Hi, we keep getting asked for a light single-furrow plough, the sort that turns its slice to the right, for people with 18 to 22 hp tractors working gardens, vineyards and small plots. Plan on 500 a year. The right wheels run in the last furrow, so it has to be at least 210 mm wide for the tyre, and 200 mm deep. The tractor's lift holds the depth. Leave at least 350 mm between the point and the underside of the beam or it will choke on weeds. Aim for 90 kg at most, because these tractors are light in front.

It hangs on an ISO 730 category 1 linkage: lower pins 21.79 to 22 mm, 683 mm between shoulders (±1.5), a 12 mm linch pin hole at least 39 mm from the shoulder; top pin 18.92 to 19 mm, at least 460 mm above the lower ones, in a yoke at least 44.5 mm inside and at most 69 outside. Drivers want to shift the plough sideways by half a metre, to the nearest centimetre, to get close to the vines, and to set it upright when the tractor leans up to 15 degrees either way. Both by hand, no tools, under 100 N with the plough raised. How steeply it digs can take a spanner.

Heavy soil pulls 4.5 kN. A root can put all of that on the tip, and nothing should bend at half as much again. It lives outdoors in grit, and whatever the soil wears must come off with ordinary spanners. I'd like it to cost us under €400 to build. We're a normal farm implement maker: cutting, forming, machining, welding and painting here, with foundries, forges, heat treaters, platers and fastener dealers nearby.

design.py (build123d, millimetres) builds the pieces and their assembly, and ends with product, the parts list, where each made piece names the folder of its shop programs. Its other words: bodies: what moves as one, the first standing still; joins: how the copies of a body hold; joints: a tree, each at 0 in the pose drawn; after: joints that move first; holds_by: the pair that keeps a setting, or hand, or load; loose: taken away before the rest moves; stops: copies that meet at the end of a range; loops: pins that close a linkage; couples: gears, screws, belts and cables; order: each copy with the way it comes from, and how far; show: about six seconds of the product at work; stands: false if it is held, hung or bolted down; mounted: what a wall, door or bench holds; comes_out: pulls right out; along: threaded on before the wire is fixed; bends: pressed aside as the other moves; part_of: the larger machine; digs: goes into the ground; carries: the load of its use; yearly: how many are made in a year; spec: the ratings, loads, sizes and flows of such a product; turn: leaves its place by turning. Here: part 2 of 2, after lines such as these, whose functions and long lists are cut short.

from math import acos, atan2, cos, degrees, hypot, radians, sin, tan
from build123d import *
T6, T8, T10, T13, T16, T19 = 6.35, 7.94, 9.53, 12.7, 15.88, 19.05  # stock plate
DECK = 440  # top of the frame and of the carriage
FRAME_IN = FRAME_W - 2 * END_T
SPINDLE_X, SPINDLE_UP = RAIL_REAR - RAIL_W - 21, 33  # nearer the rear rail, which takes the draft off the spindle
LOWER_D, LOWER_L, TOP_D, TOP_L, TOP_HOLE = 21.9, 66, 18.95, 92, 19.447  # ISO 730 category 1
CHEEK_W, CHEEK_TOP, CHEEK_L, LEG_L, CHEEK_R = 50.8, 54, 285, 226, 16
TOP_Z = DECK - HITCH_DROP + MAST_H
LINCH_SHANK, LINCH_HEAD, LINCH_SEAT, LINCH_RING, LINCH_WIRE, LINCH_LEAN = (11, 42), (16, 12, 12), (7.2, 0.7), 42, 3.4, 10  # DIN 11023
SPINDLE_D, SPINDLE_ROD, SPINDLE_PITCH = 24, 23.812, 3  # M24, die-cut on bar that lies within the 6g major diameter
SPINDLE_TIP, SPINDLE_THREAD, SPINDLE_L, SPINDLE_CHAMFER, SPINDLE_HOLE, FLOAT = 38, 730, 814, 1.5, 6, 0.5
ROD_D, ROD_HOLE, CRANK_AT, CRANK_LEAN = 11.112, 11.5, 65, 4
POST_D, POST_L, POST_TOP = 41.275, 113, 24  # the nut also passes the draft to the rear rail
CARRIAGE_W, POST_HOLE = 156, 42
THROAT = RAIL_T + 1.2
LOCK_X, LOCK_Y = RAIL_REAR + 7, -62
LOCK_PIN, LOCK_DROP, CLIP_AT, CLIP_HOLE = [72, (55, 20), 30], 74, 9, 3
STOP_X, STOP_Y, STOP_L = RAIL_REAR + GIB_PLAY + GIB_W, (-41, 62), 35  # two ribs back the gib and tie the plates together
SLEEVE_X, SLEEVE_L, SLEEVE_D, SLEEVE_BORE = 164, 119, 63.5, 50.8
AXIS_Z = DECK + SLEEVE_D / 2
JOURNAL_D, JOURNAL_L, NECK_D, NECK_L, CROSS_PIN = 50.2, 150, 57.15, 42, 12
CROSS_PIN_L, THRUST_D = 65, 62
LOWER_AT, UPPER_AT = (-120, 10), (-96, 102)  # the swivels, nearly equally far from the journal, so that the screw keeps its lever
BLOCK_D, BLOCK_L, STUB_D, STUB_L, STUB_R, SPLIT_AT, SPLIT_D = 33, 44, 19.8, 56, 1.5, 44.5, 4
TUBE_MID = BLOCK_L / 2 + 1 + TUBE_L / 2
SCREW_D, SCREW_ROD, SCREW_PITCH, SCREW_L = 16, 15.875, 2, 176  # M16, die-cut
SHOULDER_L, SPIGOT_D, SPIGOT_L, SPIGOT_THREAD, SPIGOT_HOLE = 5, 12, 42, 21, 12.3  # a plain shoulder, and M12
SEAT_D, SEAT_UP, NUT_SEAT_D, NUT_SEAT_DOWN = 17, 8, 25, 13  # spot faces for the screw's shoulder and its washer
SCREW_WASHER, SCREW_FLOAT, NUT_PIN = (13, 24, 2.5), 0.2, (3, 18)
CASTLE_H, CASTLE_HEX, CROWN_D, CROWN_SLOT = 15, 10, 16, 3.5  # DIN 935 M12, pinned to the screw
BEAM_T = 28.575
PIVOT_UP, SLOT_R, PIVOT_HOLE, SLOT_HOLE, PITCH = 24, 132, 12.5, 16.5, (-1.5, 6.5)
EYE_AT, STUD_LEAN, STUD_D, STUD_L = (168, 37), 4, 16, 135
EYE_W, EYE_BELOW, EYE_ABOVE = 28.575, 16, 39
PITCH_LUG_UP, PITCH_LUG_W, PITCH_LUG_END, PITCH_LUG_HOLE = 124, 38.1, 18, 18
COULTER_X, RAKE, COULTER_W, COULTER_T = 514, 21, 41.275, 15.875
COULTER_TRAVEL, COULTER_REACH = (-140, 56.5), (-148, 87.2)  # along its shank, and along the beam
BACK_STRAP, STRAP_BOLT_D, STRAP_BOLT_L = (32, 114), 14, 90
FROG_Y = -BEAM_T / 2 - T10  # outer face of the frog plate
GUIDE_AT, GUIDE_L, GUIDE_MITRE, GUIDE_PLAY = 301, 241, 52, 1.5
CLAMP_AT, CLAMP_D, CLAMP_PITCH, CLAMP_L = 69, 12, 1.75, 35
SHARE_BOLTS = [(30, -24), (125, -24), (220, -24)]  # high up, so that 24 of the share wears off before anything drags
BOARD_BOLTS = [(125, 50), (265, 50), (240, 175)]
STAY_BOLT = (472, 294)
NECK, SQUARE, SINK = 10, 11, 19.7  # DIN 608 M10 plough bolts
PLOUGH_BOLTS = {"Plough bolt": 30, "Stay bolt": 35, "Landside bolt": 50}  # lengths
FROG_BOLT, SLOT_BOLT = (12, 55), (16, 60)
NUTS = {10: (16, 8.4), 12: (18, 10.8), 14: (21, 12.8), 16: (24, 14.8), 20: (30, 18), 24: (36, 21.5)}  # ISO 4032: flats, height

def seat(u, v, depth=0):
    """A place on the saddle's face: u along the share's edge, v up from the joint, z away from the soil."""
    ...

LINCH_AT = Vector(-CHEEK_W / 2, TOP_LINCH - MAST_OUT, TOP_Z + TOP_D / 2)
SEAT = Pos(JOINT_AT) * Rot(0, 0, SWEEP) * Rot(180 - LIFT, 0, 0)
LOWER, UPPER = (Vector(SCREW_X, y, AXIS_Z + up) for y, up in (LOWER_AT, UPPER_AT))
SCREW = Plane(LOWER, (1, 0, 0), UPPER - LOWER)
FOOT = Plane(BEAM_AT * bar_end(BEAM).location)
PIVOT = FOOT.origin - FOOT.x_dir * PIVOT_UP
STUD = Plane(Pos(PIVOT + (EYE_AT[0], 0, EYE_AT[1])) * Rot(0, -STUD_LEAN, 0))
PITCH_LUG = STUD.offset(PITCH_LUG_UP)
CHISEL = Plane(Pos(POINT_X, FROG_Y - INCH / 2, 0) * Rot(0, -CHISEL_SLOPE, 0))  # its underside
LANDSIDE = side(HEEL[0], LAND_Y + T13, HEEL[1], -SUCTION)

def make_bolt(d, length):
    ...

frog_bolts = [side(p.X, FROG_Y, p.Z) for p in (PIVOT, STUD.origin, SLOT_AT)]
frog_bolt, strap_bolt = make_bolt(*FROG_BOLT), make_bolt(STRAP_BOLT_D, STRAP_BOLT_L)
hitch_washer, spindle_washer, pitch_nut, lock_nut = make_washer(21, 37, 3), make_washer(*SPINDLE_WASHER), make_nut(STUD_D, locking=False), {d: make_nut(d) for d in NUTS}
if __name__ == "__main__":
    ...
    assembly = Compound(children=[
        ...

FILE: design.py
        *[PITCH_LUG.location * Pos(0, 0, z) * pitch_nut for z in (-T13 / 2 - NUTS[16][1], T13 / 2)],  # Pitch nut
        *[p * frog_bolt for p in frog_bolts[:2]],  # Frog bolt
        *[p * Pos(0, 0, -T10 - BEAM_T - play) * Rot(180, 0, 0) * lock_nut[FROG_BOLT[0]] for p, play in zip(frog_bolts, (0, FLOAT))],  # Frog nut
        frog_bolts[2] * make_bolt(*SLOT_BOLT),  # Slot bolt-1
        frog_bolts[2] * Pos(0, 0, -T10 - BEAM_T) * Rot(180, 0, 0) * lock_nut[SLOT_BOLT[0]],  # Slot nut-1
    ])

RED = "#d41a17 paint"

MADE = {
    "mild steel S235": ["Spindle lug", "Mast cap", "Mast gusset", "Crank hub", "Thrust washer", "Pitch eye", "Landside spacer", "Chisel rest", "Frog strut", "Stay", "Gib"],
    "structural steel S355": ["Front bar", "Rail", "End plate", "Hitch plate", "Mast cheek", "Spindle", "Offset crank", "Carriage wall", "Swing stop", "Sleeve", "Sleeve gusset", "Side arm",
                              "Swivel tube", "Journal", "Tilt arm", "Tilt screw", "Tilt crank", "Beam", "Pitch lug", "Coulter shank", "Coulter strap", "Back strap", "Frog plate", "Saddle", "Chisel guide"],
    "steel C45": ["Lower pin", "Top pin", "Travelling nut", "Lock pin"],
    "alloy steel 42CrMo4": ["Lower block", "Upper block", "Chisel"],  # sold quenched and tempered, 30 HRC
    "wear steel 450 HB": ["Coulter blade", "Share", "Mouldboard", "Landside", "Carriage plate"],  # the carriage plates slide in grit and bear the whole pitching moment
}
BOUGHT = {
    "Hitch washer": "ISO7089 M20", "Hitch nut": "ISO7040 M20", **dict.fromkeys(("Linch pin", "Linch ring"), "linch pin DIN 11023 11 x 42"), "Spindle nut": "ISO7040 M24", "Ring pin": "ball detent pin with ring 5 x 62",
    "Spring clip": "R-clip DIN 11024 2.5", "Cross pin": f"spring pin ISO 8752 {CROSS_PIN} x {CROSS_PIN_L}", "Split pin": "split pin ISO 1234 4 x 56", "Spindle washer": "NYLON M24",
    "Screw washer": "ISO7089 M12", "Screw nut": "castle nut DIN 935 M12", "Nut pin": "spring pin ISO 8752 {} x {}".format(*NUT_PIN),
    "Coulter bolt": f"ISO4017 M{STRAP_BOLT_D}x{STRAP_BOLT_L}", "Coulter nut": "ISO7040 M14",
    "Chisel screw": f"ISO4017 M{CLAMP_D}x{CLAMP_L}", **{name: f"plough bolt DIN 608 M10x{length} 8.8" for name, length in PLOUGH_BOLTS.items()}, "Plough nut": "ISO7040 M10", "Stay washer": "ISO7089 M10",
    "Pitch stud": f"ROD M{STUD_D}x{STUD_L}", "Pitch nut": "ISO4032 M16", "Frog bolt": "ISO4017 M{}x{}".format(*FROG_BOLT), "Frog nut": "ISO7040 M12", "Slot bolt": "ISO4017 M{}x{}".format(*SLOT_BOLT), "Slot nut": "ISO7040 M16",
}
PIECES = {name: {"folder": name.lower().replace(" ", "_").replace("-", "_"), "material": material, "finish": RED} for material, names in MADE.items() for name in names}
PIECES |= {name: {"bought": size, "finish": RED} for name, size in BOUGHT.items()}
for name in ("Lower pin", "Top pin", "Linch pin", "Linch ring", "Hitch washer", "Hitch nut"):
    PIECES[name]["finish"] = "zinc steel"

for name, d, pitch, male, start, end in (
        ("Spindle", SPINDLE_D, SPINDLE_PITCH, True, (0, 0, 0), (0, 0, SPINDLE_THREAD)), ("Travelling nut", SPINDLE_D, SPINDLE_PITCH, False, (0, -POST_D / 2, 0), (0, POST_D / 2, 0)),
        ("Tilt screw", SCREW_D, SCREW_PITCH, True, (0, 0, SHOULDER_L), (0, 0, SCREW_L)), ("Upper block", SCREW_D, SCREW_PITCH, False, (0, -BLOCK_D / 2, 0), (0, BLOCK_D / 2, 0)),
        ("Tilt screw", SPIGOT_D, 1.75, True, (0, 0, -SPIGOT_L), (0, 0, SPIGOT_THREAD - SPIGOT_L)), ("Screw nut", SPIGOT_D, 1.75, False, (0, 0, 0), (0, 0, CASTLE_H)),
        *[(name, NECK, 1.5, True, (0, 0, max(9, length - 26)), (0, 0, length)) for name, length in PLOUGH_BOLTS.items()]):
    PIECES[name].setdefault("threads", []).append({"male": male, "d": d, "pitch": pitch, "from": start, "to": end})
for name in ("Spring clip", "Split pin"):
    PIECES[name]["flexible"] = True  # the split pins are soft wire, spread once after fitting


def copies(name, *numbers):
    return [f"{name}-{n}" for n in numbers or [1]]


def put(names, way, travel=60):
    return {"put": names if isinstance(names, list) else [names], "from": list(way), "travel": travel}


def group(name, first, *steps):
    return {"group": name, "steps": [{"put": [first]}, *steps]}


def plough_bolt(bolt, nut, place):
    way = Plane(place).z_dir
    return [put(bolt, -way), put(f"Plough nut-{nut}", way, 18)]


def spread(length):
    """The angle at the journal between the two swivels, with so much of the screw between them."""
    a, b = hypot(*LOWER_AT), hypot(*UPPER_AT)
    return degrees(acos((a * a + b * b - length * length) / (2 * a * b)))


X, Y, Z = Vector(1, 0, 0), Vector(0, 1, 0), Vector(0, 0, 1)

LINCH_PLAY = LINCH_RING * cos(radians(LINCH_LEAN)) - (LINCH_HEAD[2] + LINCH_WIRE) / 2 - TOP_D  # until the closed ring meets the top pin
OFFSET = (FRAME_IN - CARRIAGE_W) / 2  # the rails' end welds, which are left off, take up to 10 of this
SCREW_SET, SCREW_ENDS = (UPPER - LOWER).length, (BLOCK_D, SEAT_UP + SCREW_L - BLOCK_D / 2)  # from block on block to the crank on the upper block
TILT = [spread(SCREW_SET) - spread(length) for length in SCREW_ENDS[::-1]]
TILT_TRAVEL = [length - SCREW_SET for length in SCREW_ENDS]
SHANK_UP, STAY_WAY = Z.rotate(Axis.Y, RAKE), Plane(seat(*STAY_BOLT)).z_dir
WELDS = {  # MIG; the rails' ends get 9 mm fillets all round, the beam's nose is a full-penetration butt with cover fillets, and the carriage is welded round a gauge; beads are left off
    "Front bar-1": copies("End plate", 1, 2) + copies("Hitch plate", 1, 2) + copies("Mast cheek", 1, 2) + ["Rail-1", "Mast gusset-1"],
    "End plate-1": ["Rail-1", "Rail-2", "Spindle lug-1"], "End plate-2": ["Rail-1", "Rail-2", "Spindle lug-2"],
    "Mast gusset-1": copies("Mast cheek", 1, 2), "Mast cap-1": copies("Mast cheek", 1, 2),
    "Crank hub-1": ["Offset crank-1"], "Tilt screw-1": ["Tilt crank-1"],
    "Carriage wall-1": copies("Carriage plate", 1, 2) + ["Sleeve gusset-1"], **{stop: copies("Carriage plate", 1, 2) for stop in copies("Swing stop", 1, 2)},
    "Sleeve-1": ["Carriage plate-1", "Sleeve gusset-1", "Side arm-1"], "Side arm-1": ["Carriage plate-1", "Swivel tube-1"],
    "Beam-1": ["Journal-1", "Pitch lug-1"], "Tilt arm-1": ["Journal-1", "Swivel tube-2"],
    "Coulter shank-1": ["Coulter blade-1"], "Pitch eye-1": ["Pitch stud-1"], "Saddle-1": ["Frog strut-1"],
    "Frog plate-1": ["Saddle-1", "Frog strut-1", "Landside spacer-1", "Chisel guide-1", "Chisel rest-1"],
}

product = {
    "name": "Single-furrow plough",
    "yearly": 500,
    "pieces": PIECES,
    "bodies": {
        "headstock": ["Front bar-1"],
        "top pin": ["Top pin-1"],
        "linch pin": ["Linch pin-1", "Linch ring-1"],
        "spindle": ["Spindle-1", "Spindle nut-1", "Crank hub-1", "Offset crank-1", "Ring pin-1"] + copies("Spindle washer", 1, 2),
        "carriage": copies("Carriage plate", 1, 2) + copies("Swing stop", 1, 2) + ["Carriage wall-1", "Sleeve-1", "Sleeve gusset-1", "Side arm-1", "Swivel tube-1", "Travelling nut-1"],
        "gib": ["Gib-1"],
        "lock pin": ["Lock pin-1"],
        "clip": ["Spring clip-1"],
        "lower block": ["Lower block-1", "Split pin-1"],
        "upper block": ["Upper block-1", "Split pin-2"],
        "tilt screw": ["Tilt screw-1", "Tilt crank-1", "Screw washer-1", "Screw nut-1", "Nut pin-1"],
        "beam": ["Beam-1", "Journal-1", "Thrust washer-1", "Cross pin-1", "Tilt arm-1", "Swivel tube-2", "Pitch lug-1", "Slot bolt-1", "Slot nut-1", "Frog bolt-1", "Frog nut-1"],
        "clamp": ["Coulter strap-1", "Back strap-1"] + copies("Coulter bolt", 1, 2) + copies("Coulter nut", 1, 2),
        "coulter": ["Coulter shank-1", "Coulter blade-1"],
        "body": ["Frog plate-1", "Saddle-1", "Frog strut-1", "Landside spacer-1", "Chisel guide-1", "Chisel rest-1", "Chisel screw-1", "Share-1", "Mouldboard-1", "Landside-1", "Stay-1",
                 "Stay washer-1", "Stay bolt-1", "Frog bolt-2", "Frog nut-2"] + copies("Plough bolt", *range(1, 8)) + copies("Landside bolt", 1, 2) + copies("Plough nut", *range(1, 11)),
        "chisel": ["Chisel-1"],
        "stud": ["Pitch stud-1", "Pitch eye-1"],
        "lower nut": ["Pitch nut-1"],
        "upper nut": ["Pitch nut-2"],
    },
    "joins": [[a, b, "weld"] for a, others in WELDS.items() for b in others] + [
        ["Cross pin-1", "Journal-1", "press"], ["Nut pin-1", "Tilt screw-1", "press"], ["Linch ring-1", "Linch pin-1", "snap"], ["Ring pin-1", "Crank hub-1", "snap"]],  # the ring pin holds by a sprung ball and pulls out by hand
    "bends": [["Spring clip-1", "Lock pin-1"]],
    "joints": [
        {"name": "top pin", "type": "hinge", "on": "headstock", "moves": "top pin", "at": [-CHEEK_W / 2, 0, TOP_Z], "axis": Y},  # without its linch pin it also pulls out, for either hole
        {"name": "linch pin", "type": "slide", "on": "top pin", "moves": "linch pin", "at": LINCH_AT, "axis": Z, "range": [0, LINCH_PLAY], "holds_by": "hand"},  # its ring is swung up to draw it
        {"name": "offset crank", "type": "hinge", "on": "headstock", "moves": "spindle", "at": [SPINDLE_X, 0, DECK + SPINDLE_UP], "axis": Y, "range": [-OFFSET / SPINDLE_PITCH * 360, OFFSET / SPINDLE_PITCH * 360],
         "holds_by": ["Spindle-1", "Travelling nut-1"]},
        {"name": "offset", "type": "slide", "on": "headstock", "moves": "carriage", "at": [SPINDLE_X, 0, DECK + SPINDLE_UP], "axis": Y, "range": [-OFFSET, OFFSET]},
        {"name": "clip", "type": "slide", "on": "carriage", "moves": "clip", "at": [LOCK_X, LOCK_Y, DECK - LOCK_DROP + CLIP_AT], "axis": -Y, "range": [0, 60], "loose": True},  # it springs over the lock pin and is pulled off by hand
        {"name": "lock pin", "type": "slide", "on": "carriage", "moves": "lock pin", "at": [LOCK_X, LOCK_Y, DECK], "axis": Z, "range": [0, 80], "comes_out": True},
        {"name": "gib", "type": "slide", "on": "carriage", "moves": "gib", "at": [STOP_X, 0, DECK - T13 - THROAT], "axis": -Y, "range": [0, 160], "after": {"lock pin": 80}, "comes_out": True},
        {"name": "tilt", "type": "hinge", "on": "carriage", "moves": "beam", "at": [SLEEVE_X, 0, AXIS_Z], "axis": X, "range": TILT},
        {"name": "swivel", "type": "hinge", "on": "carriage", "moves": "lower block", "at": LOWER, "axis": X},
        {"name": "tilt crank", "type": "hinge", "on": "lower block", "moves": "tilt screw", "at": LOWER, "axis": -SCREW.z_dir, "range": [t / SCREW_PITCH * 360 for t in TILT_TRAVEL],
         "holds_by": ["Tilt screw-1", "Upper block-1"]},
        {"name": "tilt nut", "type": "slide", "on": "lower block", "moves": "upper block", "at": UPPER, "axis": SCREW.z_dir, "range": TILT_TRAVEL},
        {"name": "coulter reach", "type": "slide", "on": "beam", "moves": "clamp", "at": [COULTER_X, 0, AXIS_Z], "axis": X, "range": COULTER_REACH, "holds_by": ["Back strap-1", "Beam-1"]},
        {"name": "coulter", "type": "slide", "on": "clamp", "moves": "coulter", "at": [COULTER_X, FROG_Y, AXIS_Z], "axis": SHANK_UP, "range": COULTER_TRAVEL, "comes_out": True, "holds_by": ["Coulter strap-1", "Coulter shank-1"]},
        {"name": "pitch", "type": "hinge", "on": "beam", "moves": "body", "at": PIVOT, "axis": Y, "range": PITCH, "after": {"upper nut": 3960, "lower nut": 1440}, "holds_by": ["Pitch nut-2", "Pitch lug-1"]},  # the slot bolt clamps it too, and is slackened first
        {"name": "stud", "type": "hinge", "on": "body", "moves": "stud", "at": STUD.origin, "axis": Y},
        {"name": "upper nut", "type": "screw", "on": "stud", "moves": "upper nut", "at": PITCH_LUG.origin, "axis": STUD.z_dir, "pitch": 2, "range": [0, 8000], "comes_out": True},
        {"name": "lower nut", "type": "screw", "on": "stud", "moves": "lower nut", "at": PITCH_LUG.origin, "axis": -STUD.z_dir, "pitch": 2, "range": [0, (PITCH_LUG_UP - T13 / 2 - NUTS[16][1] - EYE_ABOVE) * 180]},
        {"name": "chisel", "type": "slide", "on": "body", "moves": "chisel", "at": CHISEL.origin + CHISEL.x_dir * GUIDE_AT, "axis": CHISEL.x_dir, "range": [-640, 560], "comes_out": True, "holds_by": ["Chisel screw-1", "Chisel-1"]},  # its screw is slackened first
    ],
    "stops": [
        {"joint": "offset", "at": -OFFSET, "between": ["Carriage plate-1", "End plate-1"]}, {"joint": "offset", "at": OFFSET, "between": ["Carriage plate-1", "End plate-2"]},
        {"joint": "linch pin", "at": 0, "between": ["Linch pin-1", "Top pin-1"]}, {"joint": "linch pin", "at": LINCH_PLAY, "between": ["Linch ring-1", "Top pin-1"]},
        {"joint": "gib", "at": 0, "between": ["Gib-1", "Swing stop-1"]},
        {"joint": "coulter", "at": COULTER_TRAVEL[1], "between": ["Coulter shank-1", "Coulter strap-1"]},
        {"joint": "coulter reach", "at": COULTER_REACH[0], "between": ["Coulter strap-1", "Tilt arm-1"]}, {"joint": "coulter reach", "at": COULTER_REACH[1], "between": ["Coulter bolt-1", "Beam-1"]},
        {"joint": "tilt nut", "at": TILT_TRAVEL[0], "between": ["Upper block-1", "Lower block-1"]}, {"joint": "tilt nut", "at": TILT_TRAVEL[1], "between": ["Tilt crank-1", "Upper block-1"]},
        *[{"joint": "pitch", "at": end, "between": ["Slot bolt-1", "Frog plate-1"]} for end in PITCH],
    ],
    "loops": [
        {"between": ["upper block", "beam"], "at": UPPER + X * TUBE_MID, "axis": X},
        {"type": "slot", "between": ["stud", "beam"], "at": PITCH_LUG.origin, "axis": Y, "along": STUD.z_dir},
    ],
    "couples": [
        {"follows": "offset", "drive": "offset crank", "ratio": -SPINDLE_PITCH / 360, "between": ["Travelling nut-1", "Spindle-1"]},
        {"follows": "tilt nut", "drive": "tilt crank", "ratio": SCREW_PITCH / 360, "between": ["Upper block-1", "Tilt screw-1"]},
    ],
    "order": [
        {"put": ["Front bar-1"]}, put("Rail-1", X), put("End plate-1", -Y), put("End plate-2", Y), put("Rail-2", X), put(copies("Spindle lug", 1, 2), Z), put(copies("Hitch plate", 1, 2), -X),
        put(copies("Mast cheek", 1, 2), -X), put("Mast gusset-1", Z, 490), put("Mast cap-1", Z),
        group("carriage", "Carriage plate-1", put("Carriage wall-1", -Z), put(copies("Swing stop", 1, 2), -Z), put("Carriage plate-2", -Z), put("Sleeve-1", Z), put("Sleeve gusset-1", X), put("Side arm-1", -X), put("Swivel tube-1", -Y)),
        group("crank", "Crank hub-1", put("Offset crank-1", Z.rotate(Axis.Y, -CRANK_LEAN))),
        group("tilt screw", "Tilt screw-1", put("Upper block-1", SCREW.z_dir, 120), put("Tilt crank-1", SCREW.z_dir)),  # the block cannot pass the plain shoulder: it is screwed on before the crank is welded
        group("beam", "Beam-1", put("Journal-1", -X), put("Tilt arm-1", Vector(0, *UPPER_AT).normalized()), put("Swivel tube-2", X), put("Pitch lug-1", X, 80)),
        group("coulter", "Coulter shank-1", put("Coulter blade-1", -SHANK_UP)),
        group("stud", "Pitch eye-1", put("Pitch stud-1", STUD.z_dir), put("Pitch nut-1", STUD.z_dir, 90)),
        group("body", "Frog plate-1", put("Saddle-1", Y), put("Frog strut-1", -Z), put("Landside spacer-1", -Y), put("Chisel guide-1", -Y), put("Chisel rest-1", -Y),
              put("Chisel-1", -Y), put("Chisel screw-1", CHISEL.z_dir), put("Landside-1", -Y),
              *[step for i in (0, 1) for step in plough_bolt(f"Landside bolt-{i + 1}", i + 8, LANDSIDE * Rot(180, 0, 0))],
              put("Share-1", -Plane(SEAT).z_dir), *[step for i, b in enumerate(SHARE_BOLTS, 1) for step in plough_bolt(f"Plough bolt-{i}", i, seat(*b))],
              put("Mouldboard-1", -Plane(SEAT).z_dir), *[step for i, b in enumerate(BOARD_BOLTS, 4) for step in plough_bolt(f"Plough bolt-{i}", i, seat(*b))]),
        put("@carriage", X, 160), put("Travelling nut-1", Z, 150), put("Spindle-1", Y, 960), put("Spindle washer-1", -Y), put("Spindle nut-1", -Y),
        put("Spindle washer-2", Y), put("@crank", Y), put("Ring pin-1", -X.rotate(Axis.Y, -CRANK_LEAN), 70),
        put("Lower block-1", X), put("@tilt screw", SCREW.z_dir), put("Screw washer-1", -SCREW.z_dir, 30), put("Screw nut-1", -SCREW.z_dir, 30), put("Nut pin-1", X, 30),
        put("@beam", X, 160), {"put": ["Thrust washer-1"], "path": [[-33, 0, 0], [0, 0, 80]]}, put("Cross pin-1", -Y, 70), put("Gib-1", -Y, 160), put("Lock pin-1", Z, 90), put("Spring clip-1", -Y, 40),
        put(copies("Split pin", 1, 2), SCREW.z_dir, 70),
        put("Back strap-1", Y), put(copies("Coulter bolt", 1, 2), Y, 100), put("@coulter", -SHANK_UP, 140), put("Coulter strap-1", -Y), put(copies("Coulter nut", 1, 2), -Y),
        put("@stud", -STUD.z_dir, 100), put("Pitch nut-2", STUD.z_dir), put("@body", FOOT.x_dir, 400),
        put(["Frog bolt-1", "Frog bolt-2", "Slot bolt-1"], -Y), *[{"put": [nut], "path": [[0, lift, 0], [300, 0, 0]]} for nut, lift in (("Frog nut-1", 18), ("Slot nut-1", 23))], put("Frog nut-2", Y),
        put("Stay-1", X, 200), *plough_bolt("Stay bolt-1", 10, LANDSIDE * Rot(180, 0, 0)), put("Plough bolt-7", -STAY_WAY), put("Stay washer-1", STAY_WAY), put("Plough nut-7", STAY_WAY),
        put("Lower pin-1", -Y), put("Lower pin-2", Y), put("Hitch washer-1", Y), put("Hitch washer-2", -Y), put("Hitch nut-1", Y), put("Hitch nut-2", -Y), put("Top pin-1", -Y, 110),
        put("Linch pin-1", Z), put("Linch ring-1", Y) | {"turn": {"at": LINCH_AT + Z * LINCH_HEAD[2] / 2, "axis": X, "angle": 120}},
    ],
    "show": [
        {"move": {"offset crank": -21600}, "seconds": 1.3}, {"move": {"tilt crank": 7200}, "seconds": 1}, {"move": {"offset crank": 21600, "tilt crank": -7200}, "seconds": 2.4},
        {"move": {"tilt crank": 0, "offset crank": 0}, "seconds": 1.3},
    ],
    "spec": {
        "size": [1080, None, 917], "grams": 90000,
        "work": [{"drive": "offset crank", "by": "hand", "out": "offset", "travel": 2 * OFFSET, "newtons": 1000}, {"drive": "tilt crank", "by": "hand", "out": "tilt", "travel": TILT[1] - TILT[0], "newtons": 150000}],
        "loads": [{"on": "Coulter blade-1", "newtons": 1100, "way": X}, {"on": "Chisel-1", "newtons": 4500, "way": X, "at": CHISEL.origin},  # a quarter of the draft, and all of it on the point at a root
                  {"on": "Top pin-1", "newtons": 3100, "way": X}],
    },
    "stands": False,
    "part_of": "tractor",
    "mounted": ["Lower pin-1", "Lower pin-2"],  # the top link holds the top pin as well: its thrust stands among the loads
    "digs": ["Chisel-1", "Share-1", "Mouldboard-1", "Landside-1", "Coulter blade-1"],
    "carries": [{"on": ["Share-1", "Mouldboard-1", "Chisel-1"], "newtons": 4900, "way": [0.91, -0.25, -0.33]}],  # 4.5 kN of draft in heavy soil
}
